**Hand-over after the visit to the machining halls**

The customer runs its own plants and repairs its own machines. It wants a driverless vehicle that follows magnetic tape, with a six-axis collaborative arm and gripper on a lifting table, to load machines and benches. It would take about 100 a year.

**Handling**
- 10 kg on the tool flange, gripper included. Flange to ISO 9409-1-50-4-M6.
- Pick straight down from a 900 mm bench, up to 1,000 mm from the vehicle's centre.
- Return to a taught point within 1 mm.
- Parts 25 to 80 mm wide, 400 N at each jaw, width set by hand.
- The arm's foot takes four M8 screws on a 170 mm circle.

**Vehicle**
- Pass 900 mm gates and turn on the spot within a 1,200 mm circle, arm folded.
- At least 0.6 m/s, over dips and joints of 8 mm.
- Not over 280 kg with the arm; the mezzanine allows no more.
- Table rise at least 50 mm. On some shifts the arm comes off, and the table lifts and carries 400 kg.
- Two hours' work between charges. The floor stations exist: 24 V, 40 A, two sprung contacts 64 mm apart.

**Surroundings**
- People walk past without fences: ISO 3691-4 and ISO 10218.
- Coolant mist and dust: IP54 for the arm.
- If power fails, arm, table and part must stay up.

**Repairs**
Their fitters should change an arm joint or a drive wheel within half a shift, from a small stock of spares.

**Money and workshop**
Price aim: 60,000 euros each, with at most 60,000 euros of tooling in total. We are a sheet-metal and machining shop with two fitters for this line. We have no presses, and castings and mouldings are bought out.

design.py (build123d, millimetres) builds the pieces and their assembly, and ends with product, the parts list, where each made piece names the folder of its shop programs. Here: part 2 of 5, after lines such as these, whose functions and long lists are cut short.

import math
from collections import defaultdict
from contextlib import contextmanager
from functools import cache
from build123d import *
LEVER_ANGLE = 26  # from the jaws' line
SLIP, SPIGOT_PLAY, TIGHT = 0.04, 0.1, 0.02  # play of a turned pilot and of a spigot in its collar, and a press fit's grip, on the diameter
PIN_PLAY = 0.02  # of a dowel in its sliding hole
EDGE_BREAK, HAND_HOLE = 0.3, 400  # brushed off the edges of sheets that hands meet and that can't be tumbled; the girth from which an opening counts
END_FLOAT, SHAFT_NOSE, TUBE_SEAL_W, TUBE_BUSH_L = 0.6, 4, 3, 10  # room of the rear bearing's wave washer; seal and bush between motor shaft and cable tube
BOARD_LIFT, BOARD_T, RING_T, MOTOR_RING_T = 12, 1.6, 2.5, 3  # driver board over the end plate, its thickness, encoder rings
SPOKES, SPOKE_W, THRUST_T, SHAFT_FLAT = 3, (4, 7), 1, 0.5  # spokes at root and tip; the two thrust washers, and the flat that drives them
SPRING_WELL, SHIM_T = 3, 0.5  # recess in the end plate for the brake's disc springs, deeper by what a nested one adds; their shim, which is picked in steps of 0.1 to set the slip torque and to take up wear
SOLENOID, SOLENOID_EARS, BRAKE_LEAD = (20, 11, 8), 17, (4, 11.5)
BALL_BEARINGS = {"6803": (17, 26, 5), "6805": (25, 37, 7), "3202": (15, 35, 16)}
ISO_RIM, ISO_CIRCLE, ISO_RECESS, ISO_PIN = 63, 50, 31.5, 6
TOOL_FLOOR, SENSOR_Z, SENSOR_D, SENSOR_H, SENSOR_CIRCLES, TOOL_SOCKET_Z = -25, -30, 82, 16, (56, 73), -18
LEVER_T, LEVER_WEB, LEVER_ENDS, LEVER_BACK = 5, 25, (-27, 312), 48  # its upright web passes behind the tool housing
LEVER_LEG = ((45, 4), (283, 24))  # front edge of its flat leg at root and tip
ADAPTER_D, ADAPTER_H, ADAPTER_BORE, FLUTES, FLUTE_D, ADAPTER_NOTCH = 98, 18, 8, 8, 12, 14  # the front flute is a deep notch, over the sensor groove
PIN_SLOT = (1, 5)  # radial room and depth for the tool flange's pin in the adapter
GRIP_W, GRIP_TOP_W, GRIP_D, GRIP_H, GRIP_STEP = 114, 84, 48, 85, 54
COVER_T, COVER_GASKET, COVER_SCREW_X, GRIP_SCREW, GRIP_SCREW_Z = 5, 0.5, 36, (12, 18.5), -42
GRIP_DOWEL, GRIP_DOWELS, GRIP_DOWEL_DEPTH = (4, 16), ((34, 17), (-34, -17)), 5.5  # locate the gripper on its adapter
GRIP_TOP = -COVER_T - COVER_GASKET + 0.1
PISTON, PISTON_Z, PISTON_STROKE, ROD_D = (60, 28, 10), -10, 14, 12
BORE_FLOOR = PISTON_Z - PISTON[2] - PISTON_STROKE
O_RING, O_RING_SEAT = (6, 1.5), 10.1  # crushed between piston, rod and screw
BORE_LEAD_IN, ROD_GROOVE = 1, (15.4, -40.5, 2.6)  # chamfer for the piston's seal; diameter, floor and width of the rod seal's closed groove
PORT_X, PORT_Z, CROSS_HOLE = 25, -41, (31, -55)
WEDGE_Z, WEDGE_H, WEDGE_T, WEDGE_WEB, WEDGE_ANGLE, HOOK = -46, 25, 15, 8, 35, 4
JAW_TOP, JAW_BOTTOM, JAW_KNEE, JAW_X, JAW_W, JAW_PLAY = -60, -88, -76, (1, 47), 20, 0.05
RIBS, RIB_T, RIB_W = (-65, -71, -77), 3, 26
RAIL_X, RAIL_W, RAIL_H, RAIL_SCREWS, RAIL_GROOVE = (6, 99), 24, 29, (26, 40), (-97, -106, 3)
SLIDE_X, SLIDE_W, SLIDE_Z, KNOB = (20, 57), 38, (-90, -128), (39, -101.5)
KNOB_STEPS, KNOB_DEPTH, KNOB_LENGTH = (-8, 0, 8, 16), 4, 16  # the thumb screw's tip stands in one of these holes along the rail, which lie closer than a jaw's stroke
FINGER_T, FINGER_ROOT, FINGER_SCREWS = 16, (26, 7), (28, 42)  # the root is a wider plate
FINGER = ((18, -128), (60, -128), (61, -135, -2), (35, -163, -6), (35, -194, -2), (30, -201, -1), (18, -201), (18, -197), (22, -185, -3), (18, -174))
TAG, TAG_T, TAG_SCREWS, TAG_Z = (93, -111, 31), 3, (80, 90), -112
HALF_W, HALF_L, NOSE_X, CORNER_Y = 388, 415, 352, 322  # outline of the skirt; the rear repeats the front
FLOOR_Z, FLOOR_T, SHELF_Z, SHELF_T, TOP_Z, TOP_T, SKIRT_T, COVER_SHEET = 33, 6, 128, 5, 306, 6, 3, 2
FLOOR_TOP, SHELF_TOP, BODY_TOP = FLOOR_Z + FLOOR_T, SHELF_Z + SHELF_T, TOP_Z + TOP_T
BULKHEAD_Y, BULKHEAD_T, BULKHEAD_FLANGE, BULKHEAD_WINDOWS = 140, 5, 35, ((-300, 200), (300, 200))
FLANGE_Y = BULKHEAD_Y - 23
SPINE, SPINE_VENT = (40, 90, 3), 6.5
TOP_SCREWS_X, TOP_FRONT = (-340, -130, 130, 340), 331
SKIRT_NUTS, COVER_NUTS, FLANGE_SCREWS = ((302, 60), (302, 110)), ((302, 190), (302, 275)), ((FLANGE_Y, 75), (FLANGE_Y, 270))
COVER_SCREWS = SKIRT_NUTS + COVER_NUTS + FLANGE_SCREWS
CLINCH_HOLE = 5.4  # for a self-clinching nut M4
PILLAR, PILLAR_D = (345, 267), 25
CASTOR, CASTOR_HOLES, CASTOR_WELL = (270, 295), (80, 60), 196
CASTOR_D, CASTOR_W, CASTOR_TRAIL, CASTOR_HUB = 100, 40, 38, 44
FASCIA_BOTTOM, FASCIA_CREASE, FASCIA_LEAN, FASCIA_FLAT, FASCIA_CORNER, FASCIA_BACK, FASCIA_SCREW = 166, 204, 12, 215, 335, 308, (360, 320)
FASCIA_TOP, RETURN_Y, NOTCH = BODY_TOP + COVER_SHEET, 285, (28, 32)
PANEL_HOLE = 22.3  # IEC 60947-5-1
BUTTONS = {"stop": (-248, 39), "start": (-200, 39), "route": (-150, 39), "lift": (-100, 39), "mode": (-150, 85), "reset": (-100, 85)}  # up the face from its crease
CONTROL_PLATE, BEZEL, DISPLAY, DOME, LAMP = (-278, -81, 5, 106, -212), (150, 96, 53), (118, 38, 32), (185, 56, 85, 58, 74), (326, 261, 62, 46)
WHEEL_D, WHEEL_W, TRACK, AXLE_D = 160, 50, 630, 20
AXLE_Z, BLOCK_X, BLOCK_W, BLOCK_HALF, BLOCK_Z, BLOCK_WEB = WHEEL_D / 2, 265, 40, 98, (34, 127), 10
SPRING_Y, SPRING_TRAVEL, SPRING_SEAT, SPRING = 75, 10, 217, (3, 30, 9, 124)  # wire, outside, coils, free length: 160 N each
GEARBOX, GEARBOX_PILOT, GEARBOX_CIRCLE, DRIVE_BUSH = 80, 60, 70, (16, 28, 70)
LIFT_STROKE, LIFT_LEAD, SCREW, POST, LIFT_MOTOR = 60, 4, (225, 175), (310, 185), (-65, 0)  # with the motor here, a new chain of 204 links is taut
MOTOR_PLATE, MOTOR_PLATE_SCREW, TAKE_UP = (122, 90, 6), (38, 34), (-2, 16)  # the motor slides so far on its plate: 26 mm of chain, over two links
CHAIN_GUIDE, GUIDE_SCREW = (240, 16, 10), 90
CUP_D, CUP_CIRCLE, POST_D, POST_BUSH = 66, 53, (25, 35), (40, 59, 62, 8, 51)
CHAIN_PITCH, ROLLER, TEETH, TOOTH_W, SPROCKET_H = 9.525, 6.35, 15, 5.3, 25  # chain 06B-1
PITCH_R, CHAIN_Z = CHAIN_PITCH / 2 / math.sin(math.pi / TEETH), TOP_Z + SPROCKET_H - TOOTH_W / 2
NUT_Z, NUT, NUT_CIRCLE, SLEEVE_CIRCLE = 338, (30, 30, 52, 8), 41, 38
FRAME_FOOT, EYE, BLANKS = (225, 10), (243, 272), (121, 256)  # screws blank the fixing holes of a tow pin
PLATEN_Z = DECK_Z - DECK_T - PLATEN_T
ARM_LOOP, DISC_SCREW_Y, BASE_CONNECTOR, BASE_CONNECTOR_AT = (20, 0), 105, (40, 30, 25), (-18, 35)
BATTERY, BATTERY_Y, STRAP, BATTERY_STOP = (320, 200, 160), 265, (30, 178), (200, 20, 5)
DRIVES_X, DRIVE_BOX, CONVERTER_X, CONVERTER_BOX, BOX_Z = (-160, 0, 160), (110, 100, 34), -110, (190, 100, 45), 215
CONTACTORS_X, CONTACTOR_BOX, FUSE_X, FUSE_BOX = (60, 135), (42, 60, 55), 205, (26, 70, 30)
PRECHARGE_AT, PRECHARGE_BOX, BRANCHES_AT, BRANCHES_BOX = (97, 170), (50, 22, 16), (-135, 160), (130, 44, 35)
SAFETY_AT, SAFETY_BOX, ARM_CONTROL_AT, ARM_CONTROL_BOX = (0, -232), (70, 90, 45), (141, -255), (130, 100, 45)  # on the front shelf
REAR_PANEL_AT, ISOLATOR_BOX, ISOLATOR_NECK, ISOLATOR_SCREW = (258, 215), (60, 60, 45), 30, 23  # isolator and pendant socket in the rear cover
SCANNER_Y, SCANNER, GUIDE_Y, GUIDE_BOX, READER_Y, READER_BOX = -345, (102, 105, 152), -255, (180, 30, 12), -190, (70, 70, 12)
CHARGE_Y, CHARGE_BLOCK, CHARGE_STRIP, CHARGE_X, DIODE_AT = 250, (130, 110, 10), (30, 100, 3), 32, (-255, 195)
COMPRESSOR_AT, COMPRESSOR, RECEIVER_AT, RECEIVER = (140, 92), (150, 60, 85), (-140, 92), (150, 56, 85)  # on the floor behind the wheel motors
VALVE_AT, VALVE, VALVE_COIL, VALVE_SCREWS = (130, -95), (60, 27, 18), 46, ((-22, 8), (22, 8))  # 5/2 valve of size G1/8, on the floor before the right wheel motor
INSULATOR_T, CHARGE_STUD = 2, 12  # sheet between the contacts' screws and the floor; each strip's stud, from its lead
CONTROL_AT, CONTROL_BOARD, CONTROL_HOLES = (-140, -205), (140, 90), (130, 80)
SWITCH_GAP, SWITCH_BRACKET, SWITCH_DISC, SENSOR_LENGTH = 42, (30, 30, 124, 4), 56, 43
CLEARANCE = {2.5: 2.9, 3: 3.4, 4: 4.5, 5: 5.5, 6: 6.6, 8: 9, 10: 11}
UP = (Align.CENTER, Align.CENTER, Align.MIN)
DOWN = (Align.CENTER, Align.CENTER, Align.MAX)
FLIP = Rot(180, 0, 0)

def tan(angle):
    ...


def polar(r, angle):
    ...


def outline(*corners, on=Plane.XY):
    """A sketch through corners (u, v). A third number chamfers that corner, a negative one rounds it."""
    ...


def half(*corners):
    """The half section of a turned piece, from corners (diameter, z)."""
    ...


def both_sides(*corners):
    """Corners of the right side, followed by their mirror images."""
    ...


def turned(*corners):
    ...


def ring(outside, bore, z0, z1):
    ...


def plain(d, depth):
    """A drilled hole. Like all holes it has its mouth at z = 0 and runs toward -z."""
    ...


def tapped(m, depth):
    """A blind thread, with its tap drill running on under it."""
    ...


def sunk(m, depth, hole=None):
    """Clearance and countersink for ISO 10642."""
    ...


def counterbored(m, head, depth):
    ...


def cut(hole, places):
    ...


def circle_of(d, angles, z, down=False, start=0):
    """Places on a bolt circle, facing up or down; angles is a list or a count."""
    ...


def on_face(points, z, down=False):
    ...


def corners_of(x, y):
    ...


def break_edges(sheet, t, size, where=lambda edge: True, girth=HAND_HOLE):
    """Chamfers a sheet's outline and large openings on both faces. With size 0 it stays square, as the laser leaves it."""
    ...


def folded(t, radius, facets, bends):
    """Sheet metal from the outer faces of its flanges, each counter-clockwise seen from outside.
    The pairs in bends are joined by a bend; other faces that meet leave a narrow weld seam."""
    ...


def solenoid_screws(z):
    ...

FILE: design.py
def make_tube_seal(j):
    """Its lip is drawn 0.2 mm into the cable tube that it presses."""
    out, lip, w = j.tube_seal, j.tube[0] - 0.4, TUBE_SEAL_W
    return turned((out, 0), (out, w), (lip + 1.2, w), (lip, 1), (lip, 0.4), (lip + 1.2, 0.4), (lip + 2, w - 0.8), (out - 1.4, w - 0.8), (out - 1.4, 0))


def make_tube_bush(j):
    outside, bore = j.tube_bush + TIGHT, j.tube[0] + 0.04
    return turned((bore, 0, 0.2), (outside, 0, 0.1), (outside, TUBE_BUSH_L), (bore, TUBE_BUSH_L, 0.2))


def make_wave_washer(number):
    """Its waves are drawn as a plain ring, 0.2 mm into the bearing that it presses"""
    outside = BALL_BEARINGS[number][1]
    return ring(outside - 0.4, outside - 5, -0.2, END_FLOAT)


def make_stator_stack(j):
    outside, length, bore = j.stator
    with BuildPart() as stack:
        with BuildSketch(Plane.XY.offset(j.stack_z)):
            Circle(outside / 2)
            Circle(bore / 2, mode=Mode.SUBTRACT)
            add(stator_slots(j), mode=Mode.SUBTRACT)
        extrude(amount=length)
    return stack.part


def stator_slots(j):
    outside, _, bore = j.stator
    with BuildSketch() as slots:
        with PolarLocations((outside + bore) / 4 - 0.9, 18):
            Rectangle((outside - bore) / 2 - 4.4, bore / 11)
    return slots.sketch


def make_stator_winding(j):
    outside, length, bore = j.stator
    with BuildPart() as winding:
        extrude(Plane.XY.offset(j.stack_z) * stator_slots(j), length)
        for z, way in ((j.stack_z, -1), (j.stack_z + length, 1)):
            revolve(half((bore + 1.5, z), (outside - 5.6, z), (outside - 5.6, z + way * j.winding, -1.5), (bore + 1.5, z + way * j.winding, -1.5)), Axis.Z)
    return winding.part


def make_rotor(j):
    r = j.stator[2] / 2 - 0.6
    with BuildPart() as rotor:
        with BuildSketch(Plane.XY.offset(j.stack_z)):
            Circle(r)
            Circle(j.rotor_bore / 2, mode=Mode.SUBTRACT)
            with PolarLocations(r, 16):
                Rectangle(3, 0.8, mode=Mode.SUBTRACT)  # gaps between the magnets
        extrude(amount=j.stator[1])
    return rotor.part


def make_disc_spring(j):
    """Its rim lies on z = 0; the inner edge of the last in each pack is drawn 0.2 mm into the shim or washer that it presses."""
    (_, outside, bore, t), top = j.disc, j.disc_height + 0.2
    return turned((bore, top), (bore + 1.6, top), (outside, t), (outside, 0), (outside - 1.6, 0), (bore, top - t))


def make_shim(j):
    return ring(j.shim, j.clutch + 0.1, 0, SHIM_T)


def make_circlip(j):
    t, groove = j.clip
    with BuildPart() as clip:
        with BuildSketch():
            Circle(0.62 * j.clutch)
            with Locations((0.58 * j.clutch, 0)):
                RectangleRounded(3.6, 9, 1)
                Rectangle(8, 1.2, mode=Mode.SUBTRACT)
                with GridLocations(0, 5, 1, 2):
                    Circle(0.85, mode=Mode.SUBTRACT)
            Circle(groove / 2, mode=Mode.SUBTRACT)
        extrude(amount=t)
    return clip.part


def make_liner(j):
    """Leads the twisting cables through output flange and hub into the tube."""
    hole, (length, collar) = j.tube[1], j.liner
    return turned((hole - 1.2, -1, 0.5), (collar, -1), (collar, 0), (hole + SLIP, 0), (hole + SLIP, 10), (hole - 0.1, 11), (hole - 0.1, length), (hole - 1.2, length))


def ring_screw(j):
    """The set screw of the motor encoder's ring, which bears on the shaft's flat."""
    return Pos(j.clutch / 2 - SHAFT_FLAT + 4, 0, MOTOR_RING_T / 2) * Rot(0, 90, 0)


def make_motor_encoder_ring(j):
    """It has as many poles as the rotor; the set screw's hole passes between two of its magnets."""
    with BuildPart() as encoder:
        add(ring(j.ring, j.clutch + 0.02, 0, MOTOR_RING_T))
        cut(plain(2, j.ring / 2), [Pos(j.ring / 2, 0, MOTOR_RING_T / 2) * Rot(0, 90, 0)])
    return encoder.part


def make_output_encoder_ring(j):
    return ring(j.read_ring, j.tube[0] + 4 + SLIP, 0, RING_T)


def make_cable_bush(hole, t, bore):
    """Keeps a cable off the edges of a plate."""
    return turned((bore, -t), (hole + 0.2, -t, 0.3), (hole + 0.2, 0), (hole + 2, 0), (hole + 2, 1), (bore, 1))


def make_solenoid():
    length, width, height = SOLENOID
    with BuildPart() as solenoid:
        with Locations((length / 2, 0)):
            Box(length, width, height, align=UP)
        with BuildSketch():
            with Locations((length / 2 - 2, 0)):
                SlotCenterToCenter(SOLENOID_EARS, 5.5, rotation=90)
        extrude(amount=1)
        cut(plain(CLEARANCE[2.5], 1), solenoid_screws(1))
        cut(plain(4.1, 16), [Pos(0, 0, height / 2) * Rot(0, -90, 0)])
    return solenoid.part


def make_brake_pin():
    return turned((0, -16), (4, -16), (4, 1.4, 0.2), (0, 1.4))


def make_force_sensor():
    top, bottom = SENSOR_Z, SENSOR_Z - SENSOR_H
    with BuildPart() as sensor:
        revolve(half((0, top), (SENSOR_D, top, 0.5), (SENSOR_D, top - 7), (SENSOR_D - 8, top - 7), (SENSOR_D - 8, top - 8), (SENSOR_D, top - 8), (SENSOR_D, bottom, 0.5), (30, bottom), (30, bottom + 3), (0, bottom + 3)), Axis.Z)
        cut(plain(4, 7), circle_of(SENSOR_CIRCLES[0], 4, top, start=45) + circle_of(SENSOR_CIRCLES[1], 4, bottom, down=True, start=45))
    return sensor.part


def make_tool_socket():
    return turned((0, -8), (8, -8), (8, 0), (11, 0), (11, 3), (8, 3), (8, 8), (5.5, 8), (5.5, 2), (0, 2))


def make_cable_outlet():
    """An angled metal cable gland; z runs out of the foot, and the cable leaves along +y."""
    with BuildPart() as outlet:
        revolve(half((10, -12), (16, -12), (16, 0), (21, 0), (21, 5), (18, 5), (18, 7), (22, 7), (22, 30, -6), (0, 30), (0, 26), (10, 26)), Axis.Z)
        with Locations(Pos(0, 0, 19) * Rot(-90, 0, 0)):
            add(turned((10, 6), (18, 6), (18, 15), (21, 15), (21, 25, -3), (10, 25)))
        cut(plain(10, 25), [Pos(0, 25, 19) * Rot(-90, 0, 0)])
    return outlet.part


def make_arm_plug():
    """Round metal plug with a square mounting flange; z runs from its face to the cable."""
    with BuildPart() as plug:
        with BuildSketch():
            RectangleRounded(30, 30, 4)
        extrude(amount=5)
        revolve(half((0, 5), (22, 5), (22, 24), (24, 24), (24, 58), (20, 58), (20, 66, 2), (11, 66), (11, 82), (13.9, 82), (13, 94), (0, 94)), Axis.Z)
        with BuildSketch(Plane.XY.offset(27)):
            with PolarLocations(12.6, 10):
                Circle(1.6)
        extrude(amount=28, mode=Mode.SUBTRACT)
        cut(plain(17, 4), [FLIP])
    return plug.part


def make_plug_ring():
    return turned((22, 8), (28, 8, 1), (28, 24, 1), (22, 24))


def make_plug_boot():
    return turned((11, 66), (16, 66), (15, 82), (11, 82))


# ================================================================ gripper
def make_side_lever(edge=EDGE_BREAK):
    """Lies between tool flange and adapter; z = 0 is the flange's face."""
    t, (start, tip), (root, (end, leg)) = LEVER_T, LEVER_ENDS, LEVER_LEG
    radius = 1.5 * t
    bend = LEVER_BACK - radius
    with BuildPart() as lever:
        with BuildSketch(Plane.XY.offset(-t)):
            Circle(ISO_RIM / 2 + 2)
            add(outline((start, 0), (20, -20), (*root, -20), (end, leg, -4), (end, bend), (start, bend)))
            Circle(ISO_RECESS / 2 + 0.25, mode=Mode.SUBTRACT)
            with Locations(*[polar(ISO_CIRCLE / 2, a - LEVER_ANGLE) for a in (0, 45, 90, 180, 270)]):
                Circle(CLEARANCE[6] / 2, mode=Mode.SUBTRACT)
        extrude(amount=t)
        revolve(outline((start, -t), (end, -t), (end, 0), (start, 0), on=Plane.XZ.offset(-bend)), Axis((0, bend, radius), (1, 0, 0)), 90)
        extrude(outline((start, radius), (end + t, radius), (end + 2 * t, 0), (tip, 0, -11), (tip, LEVER_WEB, -11), (start, LEVER_WEB, -6), on=Plane.XZ.offset(-LEVER_BACK)), t, dir=(0, 1, 0))
        cut(plain(13, t), [Pos(tip - LEVER_WEB / 2, LEVER_BACK, LEVER_WEB / 2) * Rot(90, 0, 0)])
        break_edges(lever, t, edge)
    return lever.part


def adapter_slot():
    """Takes the tool flange's pin. It runs radially, so that the pilot centres the adapter and the pin only clocks it."""
    with BuildSketch(Plane.XY.offset(ADAPTER_H)) as slot:
        with PolarLocations(ISO_CIRCLE / 2, 1, 45):
            SlotCenterToCenter(PIN_SLOT[0], ISO_PIN + SLIP)
    return slot.sketch


def make_adapter():
    pilot, top = ISO_RECESS - SLIP, ADAPTER_H + LEVER_T + 4
    with BuildPart() as adapter:
        revolve(half((0, 0), (ADAPTER_D, 0, 0.5), (ADAPTER_D, ADAPTER_H, 1), (pilot, ADAPTER_H), (pilot, top, 0.5), (0, top)), Axis.Z)
        cut(plain(FLUTE_D, ADAPTER_H), circle_of(ADAPTER_D + 4, FLUTES, ADAPTER_H))
        with BuildSketch():
            with Locations((0, -ADAPTER_D / 2)):
                SlotOverall(2 * ADAPTER_NOTCH, FLUTE_D, rotation=90)
        extrude(amount=ADAPTER_H, mode=Mode.SUBTRACT)
        cut(counterbored(6, ADAPTER_BORE, ADAPTER_H), circle_of(ISO_CIRCLE, 4, 0, down=True))
        extrude(adapter_slot(), -PIN_SLOT[1], mode=Mode.SUBTRACT)
        cut(tapped(4, 9), on_face(corners_of(*GRIP_SCREW), 0, down=True))
        cut(plain(GRIP_DOWEL[0] + PIN_PLAY, 7), on_face(GRIP_DOWELS, 0, down=True))
    return adapter.part


def front(x, z):
    """A place on the gripper's face."""
    return Pos(x, -GRIP_D / 2, z) * Rot(90, 0, 0)


def jaw_section(play):
    """The base jaw across its travel, with three ribs a side; with play, its guide in the housing."""
    body, rib = JAW_W / 2 + play, RIB_W / 2 + 6 * play
    ribs = [p for z in RIBS[::-1] for p in ((body, z - RIB_T / 2 - play), (rib, z - RIB_T / 2 - play), (rib, z + RIB_T / 2 + play), (body, z + RIB_T / 2 + play))]
    return outline(*both_sides((body, JAW_BOTTOM), *ribs, (body, JAW_TOP + 6 * play)), on=Plane.YZ)


AIR_WAY, AIR_GROOVE_W = (PORT_X, -16.8), 6  # riser from the right port, and its groove to the top of the piston
AIR_POCKET = (-20, -4, BORE_FLOOR)  # lets the air in under the piston when it lies on the floor
WEDGE_ROOM, CLAMP_Z, CLAMP_SCREW = WEDGE_T + 3, -46, 13  # the channel through which wedge and jaws slide in, and its covers


def make_gripper_housing():
    with BuildPart() as housing:
        extrude(outline(*both_sides((GRIP_W / 2, -GRIP_H), (GRIP_W / 2, -GRIP_STEP), (GRIP_TOP_W / 2, -GRIP_STEP), (GRIP_TOP_W / 2, GRIP_TOP)), on=Plane.XZ), GRIP_D / 2, both=True)
        extrude(jaw_section(JAW_PLAY), GRIP_W, both=True, mode=Mode.SUBTRACT)
        with BuildSketch(Plane.XY.offset(BORE_FLOOR)):
            SlotOverall(*PISTON[:2])
        extrude(amount=GRIP_H, mode=Mode.SUBTRACT)
        chamfer(housing.faces().sort_by(Axis.Z)[-1].inner_wires()[0].edges(), BORE_LEAD_IN)
        with BuildSketch(Plane.XY.offset(WEDGE_Z)):
            Rectangle(GRIP_W, WEDGE_ROOM)
        extrude(amount=-GRIP_H, mode=Mode.SUBTRACT)
        cut(turned((0, 1), (ROD_D + 3.1, 1), (ROD_D + 0.1, -0.5), (ROD_D + 0.1, -14), (0, -14)), [Pos(0, 0, BORE_FLOOR)])  # the rod's guide
        add(ring(ROD_GROOVE[0], 0, ROD_GROOVE[1], ROD_GROOVE[1] + ROD_GROOVE[2]), mode=Mode.SUBTRACT)
        cut(plain(5, 4.5), [front(s * PORT_X, PORT_Z) for s in (1, -1)])  # M5 air ports
        cut(plain(4.2, 22), [front(-PORT_X, PORT_Z)])
        cut(plain(4.2, 10), [front(PORT_X, PORT_Z)])
        cut(plain(3, BORE_FLOOR - PORT_Z), [Pos(-PORT_X, -6, BORE_FLOOR)])
        cut(plain(14, 0.5), [Pos(AIR_POCKET)])
        cut(plain(4.8, GRIP_TOP - PORT_Z + 1), [Pos(*AIR_WAY, GRIP_TOP)])
        with BuildSketch(Plane.XY.offset(GRIP_TOP)):
            with Locations((AIR_WAY[0], AIR_WAY[1] + 5)):
                SlotCenterToCenter(10, AIR_GROOVE_W, rotation=90)  # no deeper than the lead-in, so that the seal never crosses its edge
        extrude(amount=-BORE_LEAD_IN, mode=Mode.SUBTRACT)
        cut(plain(GRIP_DOWEL[0] - TIGHT, GRIP_DOWEL_DEPTH), on_face(GRIP_DOWELS, GRIP_TOP))
        with BuildSketch(Plane.XZ.offset(GRIP_D / 2)):
            with Locations((0, -GRIP_H / 2 + 5)):
                SlotOverall(GRIP_H + 2, 4, rotation=90)  # sensor groove
        extrude(amount=-3, mode=Mode.SUBTRACT)
        cut(turned((0, 1), (9, 1), (9, -6), (5, -6), (5, -9), (0, -9)), [front(s * CROSS_HOLE[0], CROSS_HOLE[1]) for s in (1, -1)])
        cut(counterbored(4, GRIP_H + GRIP_SCREW_Z, GRIP_H), on_face(corners_of(*GRIP_SCREW), -GRIP_H, down=True))
        cut(tapped(4, 8.5), on_face([(COVER_SCREW_X, 0), (-COVER_SCREW_X, 0)], GRIP_TOP))
        cut(tapped(3, 5.2), [Rot(0, 0, a) * Pos(GRIP_TOP_W / 2, y, CLAMP_Z) * Rot(0, 90, 0) for a in (0, 180) for y in (CLAMP_SCREW, -CLAMP_SCREW)])
    return housing.part


def make_gripper_cover():
    with BuildPart() as cover:
        Box(GRIP_TOP_W, GRIP_D, COVER_T, align=DOWN)
        cut(sunk(4, COVER_T), on_face([(COVER_SCREW_X, 0), (-COVER_SCREW_X, 0)], 0))
        cut(plain(CLEARANCE[4], COVER_T), on_face([*corners_of(*GRIP_SCREW), *GRIP_DOWELS], 0))
    return cover.part


def make_gripper_gasket():
    with BuildPart() as gasket:
        with BuildSketch():
            Rectangle(GRIP_TOP_W, GRIP_D)
            SlotOverall(*PISTON[:2], mode=Mode.SUBTRACT)
            with Locations((COVER_SCREW_X, 0), (-COVER_SCREW_X, 0), *corners_of(*GRIP_SCREW), *GRIP_DOWELS):
                Circle(CLEARANCE[4] / 2, mode=Mode.SUBTRACT)
        extrude(amount=COVER_GASKET)
    return gasket.part


PISTON_GROOVE = (1.7, 3)  # depth and width for a 2 mm cord


def make_piston():
    length, width, height = PISTON
    with BuildPart() as piston:
        with BuildSketch(Plane.XY.offset(PISTON_Z)):
            SlotOverall(length - 0.2, width - 0.2)
        extrude(amount=-height)
        with BuildSketch(Plane.XY.offset(PISTON_Z - height / 2)):
            SlotOverall(length, width)
            SlotOverall(length - 2 * PISTON_GROOVE[0], width - 2 * PISTON_GROOVE[0], mode=Mode.SUBTRACT)
        extrude(amount=PISTON_GROOVE[1] / 2, both=True, mode=Mode.SUBTRACT)
        cut(sunk(6, height), [Pos(0, 0, PISTON_Z)])
        cut(turned((0, 1), (O_RING_SEAT + 2, 1), (6, 3 - O_RING_SEAT / 2), (0, 3 - O_RING_SEAT / 2)), [Pos(0, 0, PISTON_Z - height) * FLIP])
    return piston.part


def make_piston_seal():
    """An O-ring as it lies squeezed in the oval groove."""
    length, width, height = PISTON
    with BuildPart() as seal:
        with BuildSketch(Plane.XY.offset(PISTON_Z - height / 2)):
            SlotOverall(length + 0.6, width + 0.6)
            SlotOverall(length - 2 * PISTON_GROOVE[0], width - 2 * PISTON_GROOVE[0], mode=Mode.SUBTRACT)
        extrude(amount=1, both=True)
    return seal.part


def make_o_ring():
    with BuildPart() as seal:
        Torus(sum(O_RING) / 2, O_RING[1] / 2)
    return seal.part


def make_piston_rod():
    top = PISTON_Z - PISTON[2]
    with BuildPart() as rod:
        revolve(half((CLEARANCE[6], top), (ROD_D, top, 0.5), (ROD_D, WEDGE_Z, 0.5), (CLEARANCE[6], WEDGE_Z)), Axis.Z)
    return rod.part


def make_rod_seal():
    """A ring of 2 mm cord as it lies in its groove, drawn 0.3 mm into the rod that it presses."""
    return turned((ROD_D - 0.6, -1, 0.5), (ROD_GROOVE[0], -1, 0.5), (ROD_GROOVE[0], 1, 0.5), (ROD_D - 0.6, 1, 0.5))


def slant(depth, z):
    """x at height z of the plane that lies depth under the closed right jaw's slanted face."""
    return JAW_X[0] + (z - JAW_KNEE) * tan(WEDGE_ANGLE) + depth / math.cos(math.radians(WEDGE_ANGLE))


def slant_band(near, far, side=1, low=JAW_BOTTOM - 15):
    high = WEDGE_Z + 5
    return outline(*[(side * slant(d, z), z) for d, z in ((near, low), (far, low), (far, high), (near, high))], on=Plane.XZ)


def make_wedge():
    bottom = WEDGE_Z - WEDGE_H
    with BuildPart() as wedge:
        extrude(outline(*both_sides((slant(2 * HOOK, bottom), bottom, 0.5), (slant(2 * HOOK, WEDGE_Z), WEDGE_Z, 1)), on=Plane.XZ), WEDGE_T / 2, both=True)
        for side in (1, -1):
            for way in (1, -1):
                extrude(Pos(0, way * WEDGE_WEB / 2) * slant_band(-0.2, HOOK, side, bottom - 1), WEDGE_T, dir=(0, way, 0), mode=Mode.SUBTRACT)
        cut(tapped(6, 11), [Pos(0, 0, WEDGE_Z)])
    return wedge.part


def make_base_jaw():
    with BuildPart() as jaw:
        extrude(jaw_section(0), JAW_X[1])
        extrude(outline((-1, JAW_BOTTOM), (JAW_X[0], JAW_BOTTOM), (JAW_X[0], JAW_KNEE), (slant(0, JAW_TOP), JAW_TOP), (-1, JAW_TOP), on=Plane.XZ), RIB_W, both=True, mode=Mode.SUBTRACT)
        extrude(slant_band(-1, HOOK), WEDGE_WEB / 2 + 0.2, both=True, mode=Mode.SUBTRACT)
        extrude(slant_band(HOOK - JAW_PLAY, 2 * HOOK + JAW_PLAY), WEDGE_T / 2 + 0.5, both=True, mode=Mode.SUBTRACT)
        cut(tapped(5, 9), on_face([(x, 0) for x in RAIL_SCREWS], JAW_BOTTOM, down=True))
    return jaw.part


def rail_section(play):
    side, (top, bottom, depth) = RAIL_W / 2 + play, RAIL_GROOVE
    return outline(*both_sides((side, JAW_BOTTOM - RAIL_H - play), (side, bottom + play), (side - depth, bottom + play), (side - depth, top - play), (side, top - play), (side, JAW_BOTTOM)), on=Plane.YZ)


def make_jaw_rail():
    with BuildPart() as rail:
        extrude(Pos(RAIL_X[0], 0) * rail_section(0), RAIL_X[1] - RAIL_X[0])
        cut(plain(6.2, KNOB_DEPTH), [knob_place(side) * Pos(x, 0, (RAIL_W - SLIDE_W) / 2 - RAIL_GROOVE[2]) for side in (1, -1) for x in KNOB_STEPS])
        cut(counterbored(5, 7, RAIL_H), on_face([(x, 0) for x in RAIL_SCREWS], JAW_BOTTOM - RAIL_H, down=True))
        cut(tapped(3, 6), [Pos(x, RAIL_W / 2, TAG_Z) * Rot(-90, 0, 0) for x in TAG_SCREWS])
    return rail.part


def knob_place(side):
    return Pos(KNOB[0], side * SLIDE_W / 2, KNOB[1]) * Rot(-90 * side, 0, 0)


def make_jaw_slide():
    """Fits along the rail and is locked by the thumb screw, whose tip stands in one of the rail's holes."""
    with BuildPart() as slide:
        extrude(outline(*both_sides((SLIDE_W / 2, SLIDE_Z[1], 3), (SLIDE_W / 2, SLIDE_Z[0], 2)), on=Plane.YZ.offset(SLIDE_X[0])), SLIDE_X[1] - SLIDE_X[0])
        extrude(rail_section(JAW_PLAY), RAIL_X[1], mode=Mode.SUBTRACT)
        cut(plain(6, 11), [knob_place(1), knob_place(-1)])
        cut(sunk(5, 12), on_face([(x, 0) for x in FINGER_SCREWS], JAW_BOTTOM - RAIL_H - JAW_PLAY))
    return slide.part


def make_finger():
    with BuildPart() as finger:
        extrude(outline(*FINGER, on=Plane.XZ), FINGER_ROOT[0] / 2, both=True)
        with Locations(*[(0, side * FINGER_T, SLIDE_Z[1] - FINGER_ROOT[1]) for side in (1, -1)]):
            Box(RAIL_X[1] * 2, FINGER_T, GRIP_H, align=DOWN, mode=Mode.SUBTRACT)
        cut(tapped(5, 10.5), on_face([(x, 0) for x in FINGER_SCREWS], SLIDE_Z[1]))
    return finger.part


def make_tag():
    x, z, size = TAG
    with BuildPart() as tag:
        with BuildSketch():
            add(outline((x, z - size, -1), (x + size, z - size, -1), (x + size, z, -1), (RAIL_X[1], z), (RAIL_X[1], TAG_Z + 5), (TAG_SCREWS[0] - 5, TAG_Z + 5, -2), (TAG_SCREWS[0] - 5, TAG_Z - 5, -2), (x, TAG_Z - 5)))
            with Locations(*[(u, TAG_Z) for u in TAG_SCREWS]):
                Circle(CLEARANCE[3] / 2, mode=Mode.SUBTRACT)
        extrude(amount=TAG_T)
    return tag.part

def make_sensor_clamp():
    """Covers the wedge's channel; it holds no sensor"""
    with BuildPart() as clamp:
        with BuildSketch():
            RectangleRounded(15, 36, 2)
        extrude(amount=4)
        cut(sunk(3, 4), on_face([(0, CLAMP_SCREW), (0, -CLAMP_SCREW)], 4))
    return clamp.part


def make_thumb_screw():
    with BuildPart() as screw:
        revolve(half((0, -KNOB_LENGTH), (6, -KNOB_LENGTH, 0.3), (6, 0), (18, 0, 0.5), (18, 6, 1), (0, 6)), Axis.Z)
        with BuildSketch(Plane.XY.offset(6)):
            RegularPolygon(2, 6, major_radius=False)
        extrude(amount=-3, mode=Mode.SUBTRACT)
    return screw.part


def make_air_elbow():
    """Push-in elbow, M5 to 4 mm tube; z runs out of the port and the tube leaves along +y."""
    with BuildPart() as elbow:
        revolve(half((0, -4), (5, -4), (5, 0), (9, 0), (9, 16, -2), (0, 16)), Axis.Z)
        with Locations(Pos(0, 0, 11) * Rot(-90, 0, 0)):
            add(turned((0, 0), (8.6, 0), (8.6, 5), (10, 6), (10, 17), (7, 17), (7, 18), (10, 18), (10, 20), (0, 20)))
        cut(plain(4, 21), [Pos(0, 20, 11) * Rot(-90, 0, 0)])
        cut(plain(2.5, 15), [Pos(0, 0, -4) * FLIP])
    return elbow.part


# ================================================================ vehicle: chassis and covers
def nose(inset, radius):
    """The right front corner of the outline, inset all round: the end of the nose, then the start of the side."""
    corner = math.degrees(math.atan2(HALF_W - NOSE_X, HALF_L - CORNER_Y))
    return (NOSE_X - inset * tan((90 - corner) / 2), inset - HALF_L, -radius), (HALF_W - inset, inset * tan(corner / 2) - CORNER_Y, -radius)


def box_screws(box, x=0, y=0):
    """The two ears of a bought unit."""
    return [(x + s * (box[0] / 2 + 6), y) for s in (1, -1)]


SCANNER_SCREWS = [(x, SCANNER_Y + y) for x, y in corners_of(35, 35)]
CHARGE_SCREWS = corners_of(CHARGE_BLOCK[0] / 2 - 8, CHARGE_BLOCK[1] / 2 - 15)
STRIP_SCREWS = (-35, 35)
CASTOR_SCREWS = [(s * CASTOR[0] + x, CASTOR[1] + y) for s in (1, -1) for x, y in corners_of(CASTOR_HOLES[0] / 2, CASTOR_HOLES[1] / 2)]
FLOOR_HOLES = [(0, GUIDE_Y), (0, READER_Y), (CHARGE_X, CHARGE_Y), (-CHARGE_X, CHARGE_Y)]
BATTERY_STOPS, STOP_SCREWS = [BATTERY_Y + s * (BATTERY[1] + BATTERY_STOP[1] + 1) / 2 for s in (1, -1)], (-80, 80)
WIRE_HOLE = (110, -170)  # through the front shelf


def make_floor_plate(edge=EDGE_BREAK):
    corner = nose(SKIRT_T, 6)
    with BuildPart() as floor:
        with BuildSketch():
            add(outline(*both_sides(*corner, *[(x, -y, r) for x, y, r in corner[::-1]])))
            with Locations(*corners_of(*CASTOR)):
                Circle(CASTOR_WELL / 2, mode=Mode.SUBTRACT)
            near, far, well = BLOCK_X + BLOCK_W / 2 + 1, HALF_W + 10, WHEEL_D / 2 + 4  # the wells are open, so that a wheel comes off sideways
            for s in (1, -1):
                add(outline(*[(s * x, y, -5) for x, y in ((30, -54), (near, -54), (near, -well), (far, -well), (far, well), (near, well), (near, 54), (30, 54))]), mode=Mode.SUBTRACT)
            with Locations(*FLOOR_HOLES):
                Circle(8, mode=Mode.SUBTRACT)
            with Locations(*corners_of(BLOCK_X, SPRING_Y)):
                Circle(CLEARANCE[8] / 2, mode=Mode.SUBTRACT)  # each spring shaft floats 0.5, and is tightened where its bush puts it
        extrude(amount=FLOOR_T)
        break_edges(floor, FLOOR_T, edge)
        cut(plain(4, FLOOR_T), on_face(box_screws(COMPRESSOR, *COMPRESSOR_AT) + box_screws(RECEIVER, *RECEIVER_AT), FLOOR_T))
        cut(plain(3, FLOOR_T), on_face([(VALVE_AT[0] + x, VALVE_AT[1] + y) for x, y in VALVE_SCREWS], FLOOR_T))
        cut(sunk(5, FLOOR_T), on_face(SCANNER_SCREWS, 0, down=True))
        cut(plain(5, FLOOR_T), on_face(box_screws(GUIDE_BOX, y=GUIDE_Y) + box_screws(READER_BOX, y=READER_Y) + [(x, CHARGE_Y + y) for x, y in CHARGE_SCREWS], FLOOR_T))
    return floor.part


def make_spine():
    """Joins the two halves of the chassis: its bottom is welded to the floor, and its top meets the bulkheads where the shelves back them."""
    width, height, wall = SPINE
    with BuildPart() as spine:
        with BuildSketch(Plane.XZ):
            RectangleRounded(width, height, 2 * wall)
            RectangleRounded(width - 2 * wall, height - 2 * wall, wall, mode=Mode.SUBTRACT)
        extrude(amount=BULKHEAD_Y - BULKHEAD_T, both=True)
        cut(plain(SPINE_VENT, wall), [Pos(0, 0, height / 2)])
    return spine.part


def shelf(windows, *holes):
    """Carries two castors; its top shows in the scanner's slot."""
    with BuildPart() as plate:
        with BuildSketch():
            add(outline(*both_sides(*nose(SKIRT_T, 6), (HALF_W - SKIRT_T, -BULKHEAD_Y))))
            for place, size in windows:
                with Locations(place):
                    RectangleRounded(*size, 5, mode=Mode.SUBTRACT)
        extrude(amount=SHELF_T)
        for d, points in [(CLEARANCE[8], [(x, -y) for x, y in CASTOR_SCREWS]), *holes]:
            cut(plain(d, SHELF_T), on_face(points, SHELF_T))
    return plate.part


CONTROL_SOCKETS = {name: (12 * (k - (len(row) - 1) / 2), y) for y, row in (
    (-33, ("left lamp", "start", "mode", "route", "lift", "display", "antenna", "right lamp")),
    (33, ("supply", "drives", "arm", "low", "high", "safety", "guide", "reader"))) for k, name in enumerate(row)}
CONTROL_POSTS = [(CONTROL_AT[0] + x, CONTROL_AT[1] + y) for x, y in corners_of(CONTROL_HOLES[0] / 2, CONTROL_HOLES[1] / 2)]


def make_front_shelf():
    return shelf([((0, SCANNER_Y), (SCANNER[0] + 6, SCANNER[1] + 6)), (WIRE_HOLE, (50, 30))], (3, CONTROL_POSTS),
                 (4, box_screws(SAFETY_BOX, *SAFETY_AT) + box_screws(ARM_CONTROL_BOX, *ARM_CONTROL_AT)))


def make_rear_shelf():
    battery = [(s * STRAP[1], -BATTERY_Y) for s in (1, -1)] + [(x, -y) for x in STOP_SCREWS for y in BATTERY_STOPS]
    return shelf([((205, -215), (30, 50))], (5, battery), (4, box_screws(FUSE_BOX, -DIODE_AT[0], -DIODE_AT[1])))


def bulkhead_units():
    """Name, size, end of the vehicle and place of the units between the bulkheads. They are screwed on from the bulkheads' outer sides."""
    front, rear = Pos(), Rot(0, 0, 180)
    return [*[("Servo drive", DRIVE_BOX, front, x, BOX_Z) for x in DRIVES_X], ("Converter", CONVERTER_BOX, rear, CONVERTER_X, BOX_Z + 30), ("Fuse holder", FUSE_BOX, rear, FUSE_X, BOX_Z - 20),
            *[("Contactor", CONTACTOR_BOX, rear, x, BOX_Z + 20) for x in CONTACTORS_X], ("Precharge resistor", PRECHARGE_BOX, rear, *PRECHARGE_AT), ("Branch fuse block", BRANCHES_BOX, rear, *BRANCHES_AT)]


def bulkhead_holes():
    """Both bulkheads have the same pattern."""
    return [p for _, box, _, x, z in bulkhead_units() for p in box_screws(box, x, z)]


def make_bulkhead():
    w, y, back = HALF_W, -BULKHEAD_Y, BULKHEAD_FLANGE - BULKHEAD_Y
    with BuildPart() as bulkhead:
        add(folded(BULKHEAD_T, BULKHEAD_T, [
            [(-w, y, FLOOR_TOP), (w, y, FLOOR_TOP), (w, y, TOP_Z), (-w, y, TOP_Z)], [(-w, y, TOP_Z), (w, y, TOP_Z), (w, back, TOP_Z), (-w, back, TOP_Z)],
            [(w, y, FLOOR_TOP), (w, back, FLOOR_TOP), (w, back, TOP_Z), (w, y, TOP_Z)], [(-w, back, FLOOR_TOP), (-w, y, FLOOR_TOP), (-w, y, TOP_Z), (-w, back, TOP_Z)]], [(0, 1), (0, 2), (0, 3)]))
        with BuildSketch(Plane.XZ.offset(BULKHEAD_Y)):
            with Locations(*BULKHEAD_WINDOWS):
                RectangleRounded(70, 90, 15)
            with Locations((-120, 84), (120, 84)):
                RectangleRounded(180, 46, 15)
        extrude(amount=-BULKHEAD_T, mode=Mode.SUBTRACT)
        cut(plain(CLEARANCE[4], BULKHEAD_T), [Pos(x, y, z) * Rot(90, 0, 0) for x, z in bulkhead_holes()])
        cut(plain(5, BULKHEAD_T), on_face([(x, -FLANGE_Y) for x in TOP_SCREWS_X], TOP_Z))
        cut(plain(4, BULKHEAD_T), side_places(HALF_W, FLANGE_SCREWS))
    return bulkhead.part


def side_places(x, points):
    """Places on both sides of the front half, facing outward."""
    return [Pos(s * x, -y, z) * Rot(0, 90 * s, 0) for s in (1, -1) for y, z in points]


def wrapper(t, back, low, high, nuts, edge):
    """A strip that is bent round the nose and runs back along both sides."""
    with BuildPart() as strip:
        with BuildSketch(Plane.XY.offset(low)):
            add(outline(*both_sides(*nose(0, 2 * t), (HALF_W, -back))))
            add(outline(*both_sides(*nose(t, t), (HALF_W - t, 0))), mode=Mode.SUBTRACT)
        extrude(amount=high - low)
        break_edges(strip, t, edge)
        cut(plain(CLINCH_HOLE, t), side_places(HALF_W, nuts))
    return strip.part


def make_skirt(edge=EDGE_BREAK):
    return wrapper(SKIRT_T, BULKHEAD_Y + 1, FLOOR_Z, SHELF_TOP, SKIRT_NUTS, edge)


ISOLATOR_AT, PENDANT_AT = (Pos(s * REAR_PANEL_AT[0], -HALF_L, REAR_PANEL_AT[1]) * Rot(90, 0, 0) for s in (1, -1))  # on the rear cover, before it is turned to the rear
ISOLATOR_SCREWS = [(0, ISOLATOR_SCREW), (0, -ISOLATOR_SCREW)]


def make_rear_cover(edge=EDGE_BREAK):
    with BuildPart() as cover:
        add(wrapper(COVER_SHEET, RETURN_Y, SHELF_TOP + 0.5, TOP_Z - 0.5, COVER_NUTS, edge))
        cut(plain(ISOLATOR_NECK + 0.5, COVER_SHEET), [ISOLATOR_AT])
        cut(plain(CLEARANCE[4], COVER_SHEET), [ISOLATOR_AT * p for p in on_face(ISOLATOR_SCREWS, 0)])
        cut(plain(PANEL_HOLE, COVER_SHEET), [PENDANT_AT])
    return cover.part


def make_side_cover(edge=EDGE_BREAK):
    with BuildPart() as cover:
        with BuildSketch():
            with Locations((0, (FLOOR_Z + BODY_TOP) / 2)):
                RectangleRounded(2 * CORNER_Y - 2, BODY_TOP - FLOOR_Z, 2)
            with Locations(*[(s * y, z) for s in (1, -1) for y, z in COVER_SCREWS]):
                Circle(CLEARANCE[4] / 2, mode=Mode.SUBTRACT)
        extrude(amount=COVER_SHEET)
        break_edges(cover, COVER_SHEET, edge)
    return cover.part


def make_pillar():
    length = TOP_Z - SHELF_TOP
    with BuildPart() as pillar:
        Cylinder(PILLAR_D / 2, length, align=UP)
        cut(tapped(8, 18), [Pos(0, 0, length)])
    return pillar.part


def around(centres, d, count, start=45):
    return [(x + u, y + v) for x, y in centres for u, v in (polar(d / 2, start + 360 * k / count) for k in range(count))]


SWITCH_SCREWS = [(POST[0] + x, POST[1] + SWITCH_GAP + 20) for x in (-8, 8)]
LIFT_MOTOR_CIRCLE, LIFT_MOTOR_PILOT = 52, 31
LIGHTENING = (145, 130, 170)  # middle and size of a window in the top plate
MOTOR_PLATE_SCREWS = [(LIFT_MOTOR[0] + x, LIFT_MOTOR[1] + y) for x, y in corners_of(*MOTOR_PLATE_SCREW)]
CHAIN_GUIDES = [Pos(0, SCREW[1] + PITCH_R), Pos(0, -SCREW[1] - PITCH_R), Pos(SCREW[0] + PITCH_R, 0) * Rot(0, 0, 90)]  # under the chain's three long spans


def make_top_plate(edge=EDGE_BREAK):
    rear = [(x, -y, r) for x, y, r in nose(0, 4)[::-1]]
    with BuildPart() as plate:
        with BuildSketch():
            add(outline(*both_sides((FASCIA_SCREW[0] + 10, -TOP_FRONT, -4), (HALF_W, -FASCIA_BACK + 8, -4), *rear)))
            for points, d in ((corners_of(*SCREW), 30), (corners_of(*POST), POST_BUSH[0] + 0.2), ([ARM_LOOP], 60), (corners_of(*PILLAR) + corners_of(*EYE), CLEARANCE[8])):
                with Locations(*points):
                    Circle(d / 2, mode=Mode.SUBTRACT)
            with Locations((LIFT_MOTOR[0] + sum(TAKE_UP) / 2, LIFT_MOTOR[1])):
                SlotCenterToCenter(TAKE_UP[1] - TAKE_UP[0], 32, mode=Mode.SUBTRACT)
            with Locations((LIGHTENING[0], 0)):
                RectangleRounded(*LIGHTENING[1:], 20, mode=Mode.SUBTRACT)
        extrude(amount=TOP_T)
        break_edges(plate, TOP_T, edge)
        cut(sunk(5, TOP_T), on_face([(x, s * FLANGE_Y) for x in TOP_SCREWS_X for s in (1, -1)], TOP_T))
        cut(sunk(6, TOP_T), on_face(around(corners_of(*SCREW), CUP_CIRCLE, 4), TOP_T))
        cut(plain(CLEARANCE[8], TOP_T), on_face(corners_of(BLOCK_X, SPRING_Y), TOP_T))
        cut(sunk(4, TOP_T), on_face(SWITCH_SCREWS, TOP_T))
        cut(plain(6, TOP_T), on_face(MOTOR_PLATE_SCREWS, TOP_T))
        cut(plain(5, TOP_T), [guide * Pos(s * GUIDE_SCREW, 0, TOP_T) for guide in CHAIN_GUIDES for s in (1, -1)])
        cut(plain(5, TOP_T), on_face(around(corners_of(*POST), POST_BUSH[4], 4) + corners_of(*FASCIA_SCREW)[2:] + corners_of(*BLANKS), TOP_T))
    return plate.part


PANEL = Plane((0, -HALF_L, FASCIA_CREASE)).rotated((90 - FASCIA_LEAN, 0, 0))  # the fascia's leaning face, from its crease
BROW = Vector(FASCIA_FLAT, -HALF_L + (FASCIA_TOP - FASCIA_CREASE) * tan(FASCIA_LEAN), FASCIA_TOP)
CHEEK = Vector(NOSE_X, -HALF_L, FASCIA_CREASE)
TEMPLE = Vector(NOSE_X + (HALF_W - NOSE_X) * (HALF_L - FASCIA_CORNER) / (HALF_L - CORNER_Y), -FASCIA_CORNER, FASCIA_TOP)


def lamp_place(side):
    """The middle of a lamp on the triangular facet."""
    normal = (CHEEK - BROW).cross(TEMPLE - BROW).normalized()
    y = BROW.Y - (normal.X * (LAMP[0] - BROW.X) + normal.Z * (LAMP[1] - BROW.Z)) / normal.Y
    return Location(Plane((side * LAMP[0], y, LAMP[1]), (-normal.Y, side * normal.X, 0), (side * normal.X, normal.Y, normal.Z)))


def on_panel(x, v, lift=0):
    return PANEL.location * Pos(x, v, lift)


def dome_screws():
    return [(DOME[0], DOME[1] + s * DOME[4] / 2) for s in (1, -1)]


def make_fascia(edge=EDGE_BREAK):
    chin, jaw, ear = Vector(NOSE_X, -HALF_L, FASCIA_BOTTOM), Vector(HALF_W, -CORNER_Y, FASCIA_BOTTOM), Vector(HALF_W, -CORNER_Y, FASCIA_TOP)
    across = lambda *points: both_sides(*map(tuple, points))
    relief = [BROW + (corner - BROW).normalized() * 6 for corner in (TEMPLE, CHEEK)]  # where two bends meet a seam
    right = [[relief[1], CHEEK, TEMPLE, relief[0]], [chin, jaw, ear, TEMPLE, CHEEK], [jaw, (HALF_W, -RETURN_Y, FASCIA_BOTTOM), (HALF_W, -RETURN_Y, TOP_Z - 6), (HALF_W, -CORNER_Y, TOP_Z - 6)]]
    left = [across(*facet)[len(facet):] for facet in right]
    facets = [across(CHEEK, BROW), across(BROW, TEMPLE, ear, (HALF_W, -FASCIA_BACK, FASCIA_TOP)), across(chin, CHEEK), *right, *left]
    with BuildPart() as fascia:
        add(folded(COVER_SHEET, 2.5, facets, [(0, 1), (0, 2), (0, 3), (3, 4), (4, 5), (0, 6), (6, 7), (7, 8)]))
        with BuildSketch(PANEL):
            with Locations(*BUTTONS.values()):
                Circle(PANEL_HOLE / 2)
            with Locations((0, DISPLAY[2])):
                RectangleRounded(DISPLAY[0] + 1, DISPLAY[1] + 1, 0.5)
            with Locations(DOME[:2]):
                Circle(8)
            with Locations(*dome_screws()):
                Circle(CLINCH_HOLE / 2)
        extrude(amount=-COVER_SHEET, mode=Mode.SUBTRACT)
        with BuildSketch(Plane.XZ.offset(HALF_L)):
            with Locations((0, FASCIA_BOTTOM)):
                SlotOverall(2 * NOTCH[1], NOTCH[0], rotation=90)
        extrude(amount=-COVER_SHEET, mode=Mode.SUBTRACT)
        cut(plain(PANEL_HOLE, COVER_SHEET), [lamp_place(1), lamp_place(-1)])
        cut(plain(CLEARANCE[5], COVER_SHEET), on_face(corners_of(*FASCIA_SCREW)[2:], FASCIA_TOP))
        cut(plain(CLINCH_HOLE, COVER_SHEET), side_places(HALF_W, COVER_NUTS))
        free = lambda p: p.Z < FASCIA_BOTTOM + 0.1 or abs(p.X) < NOTCH[0] or p.Y > -FASCIA_BACK - 0.1
        along_top = lambda e: e.geom_type == GeomType.LINE and e.length > 4 and e.center().Z > FASCIA_TOP - 1.5
        break_edges(fascia, COVER_SHEET, edge, lambda e: free(e.center()) or along_top(e))  # the free edges, and the outside of the top seams
    return fascia.part


def make_control_plate(edge=EDGE_BREAK):
    left, right, bottom, top, shoulder = CONTROL_PLATE
    with BuildPart() as plate:
        with BuildSketch():
            add(outline((left, bottom, -30), (right, bottom, -1), (right, top, -1), (shoulder, top, -3), (left, bottom + 50, -28)))
            with Locations(*BUTTONS.values()):
                Circle(PANEL_HOLE / 2, mode=Mode.SUBTRACT)
        extrude(amount=1)
        break_edges(plate, 1, edge)
    return plate.part


def make_display_bezel():
    with BuildPart() as bezel:
        with BuildSketch():
            with Locations((0, BEZEL[2])):
                RectangleRounded(*BEZEL[:2], 1)
            with Locations((0, DISPLAY[2])):
                RectangleRounded(DISPLAY[0] + 1, DISPLAY[1] + 1, 0.5, mode=Mode.SUBTRACT)
        extrude(amount=2)
    return bezel.part


def make_battery_strap():
    width, height, foot, t = BATTERY[0] / 2 + 3, BATTERY[2], STRAP[1] + 10, 2
    side = ((width + t, height + t, -2 * t), (width + t, t, -t), (foot, t), (foot, 0), (width, 0, -2 * t), (width, height, -t))
    with BuildPart() as strap:
        extrude(outline(*both_sides(*side), on=Plane.XZ), STRAP[0] / 2, both=True)
        cut(plain(CLEARANCE[5], t), on_face([(STRAP[1], 0), (-STRAP[1], 0)], t))
    return strap.part


def make_battery_stop():
    with BuildPart() as stop:
        with BuildSketch():
            RectangleRounded(*BATTERY_STOP[:2], 3)
            with Locations(*[(x, 0) for x in STOP_SCREWS]):
                Circle(CLEARANCE[5] / 2, mode=Mode.SUBTRACT)
        extrude(amount=BATTERY_STOP[2])
    return stop.part


def make_charge_block():
    with BuildPart() as block:
        with BuildSketch():
            RectangleRounded(*CHARGE_BLOCK[:2], 6)
            with Locations((CHARGE_X, CHARGE_STUD / 2), (-CHARGE_X, CHARGE_STUD / 2)):
                SlotCenterToCenter(CHARGE_STUD, 14, rotation=90, mode=Mode.SUBTRACT)  # room for stud and lug
        extrude(amount=CHARGE_BLOCK[2])
        cut(sunk(5, CHARGE_BLOCK[2]), on_face(CHARGE_SCREWS, 0, down=True))
        cut(plain(4, CHARGE_BLOCK[2]), on_face([(s * CHARGE_X, y) for s in (1, -1) for y in STRIP_SCREWS], CHARGE_BLOCK[2]))
    return block.part


def make_charge_insulator():
    """Shuts the live screws off from the floor plate."""
    with BuildPart() as insulator:
        with BuildSketch():
            RectangleRounded(*CHARGE_BLOCK[:2], 6)
            for points, d in ((CHARGE_SCREWS, CLEARANCE[5]), ([(CHARGE_X, 0), (-CHARGE_X, 0)], 7)):
                with Locations(*points):
                    Circle(d / 2, mode=Mode.SUBTRACT)
        extrude(amount=INSULATOR_T)
    return insulator.part


def make_charge_lug():
    """An angled ring lug; z = 0 lies on the strip, and the lead leaves upward."""
    with BuildPart() as lug:
        with BuildSketch():
            with Locations((0, CHARGE_STUD / 2)):
                SlotCenterToCenter(CHARGE_STUD, 8, rotation=90)
            with Locations((0, CHARGE_STUD)):
                Circle(2.15, mode=Mode.SUBTRACT)
        extrude(amount=1)
        Cylinder(3, 9, align=UP)
    return lug.part


def make_charge_strip():
    with BuildPart() as strip:
        with BuildSketch():
            RectangleRounded(*CHARGE_STRIP[:2], 5)
        extrude(amount=CHARGE_STRIP[2])
        cut(sunk(4, CHARGE_STRIP[2]), on_face([(0, y) for y in (*STRIP_SCREWS, CHARGE_STUD)], 0, down=True))
    return strip.part


def make_control_board():
    with BuildPart() as board:
        with BuildSketch():
            Rectangle(*CONTROL_BOARD)
            with GridLocations(*CONTROL_HOLES, 2, 2):
                Circle(1.6, mode=Mode.SUBTRACT)
        extrude(amount=BOARD_T)
    return board.part


# ================================================================ vehicle: wheel drives
AXLE = Pos(BLOCK_X + BLOCK_W / 2 - BLOCK_WEB, 0, AXLE_Z) * Rot(0, 90, 0)  # the right gearbox's face; z points outward
EAR_Z = FLOOR_TOP + SPRING_TRAVEL
WHEEL_AT = TRACK / 2 - AXLE.position.X
HUB_END, SHORT = 10, 0.5  # a shaft ends short of its hub, so that the washer clamps the hub
BUSH_SEAT, BUSH_Z = DRIVE_BUSH[1] + 0.01, EAR_Z + 3.5  # an H7 seat, which leaves the bush its running play
BUSH_CLIP = (1.2, 29.4, 1.3)  # thickness of the circlip under the bush, and its groove to DIN 472


def make_drive_block():
    with BuildPart() as block:
        extrude(outline(*both_sides((50, BLOCK_Z[0], -4), (50, EAR_Z, -6), (BLOCK_HALF, EAR_Z, -4), (BLOCK_HALF, BLOCK_Z[1], -4)), on=Plane.YZ.offset(BLOCK_X)), BLOCK_W / 2, both=True)
        cut(turned((0, -BLOCK_W), (GEARBOX + 2, -BLOCK_W), (GEARBOX + 2, 0), (GEARBOX_PILOT, 0), (GEARBOX_PILOT, BLOCK_WEB), (0, BLOCK_WEB)), [AXLE])
        cut(sunk(6, BLOCK_WEB), [AXLE * p for p in circle_of(GEARBOX_CIRCLE, 4, BLOCK_WEB, start=45)])
        seats, top = on_face([(BLOCK_X, SPRING_Y), (BLOCK_X, -SPRING_Y)], 0), BUSH_Z + DRIVE_BUSH[2]
        cut(turned((0, EAR_Z - 1), (BUSH_SEAT + 3, EAR_Z - 1), (BUSH_SEAT, EAR_Z + 0.5), (BUSH_SEAT, top), (18, top), (18, BLOCK_Z[1]), (0, BLOCK_Z[1])), seats)
        cut(ring(BUSH_CLIP[1], 0, BUSH_Z - BUSH_CLIP[2], BUSH_Z), seats)
    return block.part


def make_spring_shaft():
    """The ball bush runs on the lower end; the first shoulder is the upper stop, the second seats the spring."""
    d, stop = DRIVE_BUSH[0], BLOCK_Z[1] + SPRING_TRAVEL
    with BuildPart() as shaft:
        revolve(half((0, FLOOR_TOP), (d - 0.01, FLOOR_TOP, 0.5), (d - 0.01, stop), (21, stop, 0.3), (21, SPRING_SEAT, -0.8), (31, SPRING_SEAT, 0.3), (31, TOP_Z, 0.5), (0, TOP_Z)), Axis.Z)
        cut(tapped(8, 16), [Pos(0, 0, TOP_Z), Pos(0, 0, FLOOR_TOP) * FLIP])
    return shaft.part


def make_wheel_spring():
    return ring(SPRING[1], SPRING[1] - 2 * SPRING[0], 0, SPRING_SEAT - BLOCK_Z[1])


def make_drive_bush():
    return turned((DRIVE_BUSH[0] + 0.02, 0), (DRIVE_BUSH[1], 0, 0.5), (DRIVE_BUSH[1], DRIVE_BUSH[2], 0.5), (DRIVE_BUSH[0] + 0.02, DRIVE_BUSH[2]))


def make_bush_clip():
    t, groove, _ = BUSH_CLIP
    with BuildPart() as clip:
        with BuildSketch():
            Circle(groove / 2)
            Circle(groove / 2 - 2.9, mode=Mode.SUBTRACT)
            with Locations((groove / 2 - 3.2, 0)):
                RectangleRounded(4, 11, 1)
                Rectangle(8, 3, mode=Mode.SUBTRACT)
                with GridLocations(0, 7, 1, 2):
                    Circle(1, mode=Mode.SUBTRACT)
        extrude(amount=-t)
    return clip.part


def gearmotor(steps, pilot, shaft, circle, m):
    """Gearbox, motor, brake and encoder as (diameter, length) from the mounting face backward."""
    corners, z = [(shaft + 5.1, -20), (shaft + 5.1, 3), (pilot, 3, 0.5), (pilot, 0)], 0
    for d, length in steps:
        corners += [(d, z), (d, z - length, 1)]
        z -= length
    with BuildPart() as case:
        revolve(half(*corners, (0, z), (0, -20)), Axis.Z)
        cut(plain(m, 12), circle_of(circle, 4, 0, start=45))
    return case.part


def keyed_shaft(d, shoulder, end, key):
    with BuildPart() as shaft:
        revolve(half((0, -20), (d + 5, -20), (d + 5, shoulder), (d, shoulder), (d, end, 0.5), (0, end)), Axis.Z)
        with Locations((d / 2, 0, (shoulder + end) / 2)):
            Box(key - 1, key, end - shoulder - 4)  # parallel key to DIN 6885
        cut(plain(key, 14), [Pos(0, 0, end)])
    return shaft.part


def make_wheel_gearmotor():
    return gearmotor(((GEARBOX, 78), (72, 100), (62, 52)), GEARBOX_PILOT - SLIP, AXLE_D, GEARBOX_CIRCLE, 6)


def make_wheel_axle():
    return keyed_shaft(AXLE_D, WHEEL_AT - WHEEL_W / 2, WHEEL_AT + HUB_END - SHORT, 6)


def make_wheel_hub():
    side, rim = WHEEL_W / 2, WHEEL_D - 30
    with BuildPart() as hub:
        revolve(half((AXLE_D + 0.02, -side, 0.5), (44, -side), (48, -8), (rim - 16, -8), (rim - 12, -side), (rim, -side), (rim, side), (rim - 12, side), (rim - 16, 2), (48, 2), (44, HUB_END), (AXLE_D + 0.02, HUB_END)), Axis.Z)
        with Locations((AXLE_D / 2, 0)):
            Box(5.6, 6.02, WHEEL_W, mode=Mode.SUBTRACT)
    return hub.part


def make_tyre():
    side = WHEEL_W / 2
    return turned((WHEEL_D - 30, -side), (WHEEL_D, -side, -5), (WHEEL_D, side, -5), (WHEEL_D - 30, side))


CASTOR_AXLE = Pos(0, CASTOR_TRAIL, CASTOR_D / 2 - SHELF_Z) * Rot(0, 90, 0)


def make_castor_plate():
    with BuildPart() as plate:
        with BuildSketch():
            RectangleRounded(CASTOR_HOLES[0] + 20, CASTOR_HOLES[1] + 25, 7.5)
            with GridLocations(*CASTOR_HOLES, 2, 2):
                Circle(CLEARANCE[8] / 2, mode=Mode.SUBTRACT)
        extrude(amount=-3)
        revolve(half((0, -3), (46, -3), (58, -7.8), (12, -7.8), (12, -15.6), (18, -15.6), (12, -19), (0, -19)), Axis.Z)
    return plate.part


def make_castor_fork():
    with BuildPart() as fork:
        extrude(outline((-32, -13), (-32, -23), (CASTOR_TRAIL - 8, -92, -8), (CASTOR_TRAIL + 15, -88, -8), (32, -13), on=Plane.YZ), CASTOR_HUB / 2 + 2.5, both=True)
        with Locations((0, 0, -15.5)):
            Box(CASTOR_HUB, 200, 100, align=DOWN, mode=Mode.SUBTRACT)
        revolve(half((0, -13), (64, -13), (58, -7.85), (0, -7.85)), Axis.Z)
        cut(plain(12.1, 20), [Pos()])
        with Locations(CASTOR_AXLE):
            Cylinder(5, CASTOR_HUB + 16)
    return fork.part


def make_castor_wheel():
    side, hub = CASTOR_W / 2, CASTOR_HUB / 2 - 0.2
    return turned((10.1, -hub), (22, -hub), (22, -6), (66, -6), (70, -side), (CASTOR_D, -side, -5), (CASTOR_D, side, -5), (70, side), (66, 6), (22, 6), (22, hub), (10.1, hub))


# ================================================================ vehicle: lift
LIFT_BEARING = BALL_BEARINGS["3202"]
BEARING_Z = TOP_Z - LIFT_BEARING[2]


def make_bearing_cup():
    _, outside, width = LIFT_BEARING
    with BuildPart() as cup:
        revolve(half((outside, 0, 0.5), (CUP_D, 0, 0.5), (CUP_D, -10, 0.5), (44, -10, -0.8), (44, -width - 5, 0.5), (30, -width - 5, 0.5), (30, -width), (outside, -width)), Axis.Z)
        cut(plain(6, 10), circle_of(CUP_CIRCLE, 4, 0, start=45))
    return cup.part


def make_lift_screw():
    """Tr20x4 with a keyed journal and an M15x1 end; its thread is drawn as a plain round"""
    shoulder = TOP_Z + SPROCKET_H
    with BuildPart() as screw:
        revolve(half((0, BEARING_Z - 12), (15, BEARING_Z - 12, 0.8), (15, shoulder), (20, shoulder), (20, PLATEN_Z + 9, 2), (0, PLATEN_Z + 9)), Axis.Z)
        with Locations((7.5, 0, TOP_Z + SPROCKET_H / 2)):
            Box(4, 5, SPROCKET_H - 9)
    return screw.part


def make_lift_nut():
    d, length, flange, t = NUT
    with BuildPart() as nut:
        revolve(half((20.5, 0), (flange, 0), (flange, t), (d - SLIP, t), (d - SLIP, length, 0.5), (20.5, length)), Axis.Z)  # the major diameter of a Tr20x4 nut to ISO 2904
        cut(sunk(5, t), circle_of(NUT_CIRCLE, 4, 0, down=True))
    return nut.part


def make_lock_nut():
    with BuildPart() as nut:
        revolve(half((15, 0), (21, 0), (25, -2), (25, -7), (15, -7)), Axis.Z)
        with PolarLocations(12.5, 4):
            Box(4, 4, 20, mode=Mode.SUBTRACT)
    return nut.part


def make_nut_sleeve():
    d, length, flange, t = NUT
    low, bore = NUT_Z + t, NUT_Z + length + 1
    with BuildPart() as sleeve:
        revolve(half((d, low, 0.5), (flange, low, 0.5), (flange, PLATEN_Z, 0.5), (24, PLATEN_Z, 0.5), (24, bore), (d, bore)), Axis.Z)
        cut(tapped(5, 14), circle_of(NUT_CIRCLE, 4, low, down=True))
        cut(tapped(6, 12), circle_of(SLEEVE_CIRCLE, 4, PLATEN_Z, start=45))
    return sleeve.part
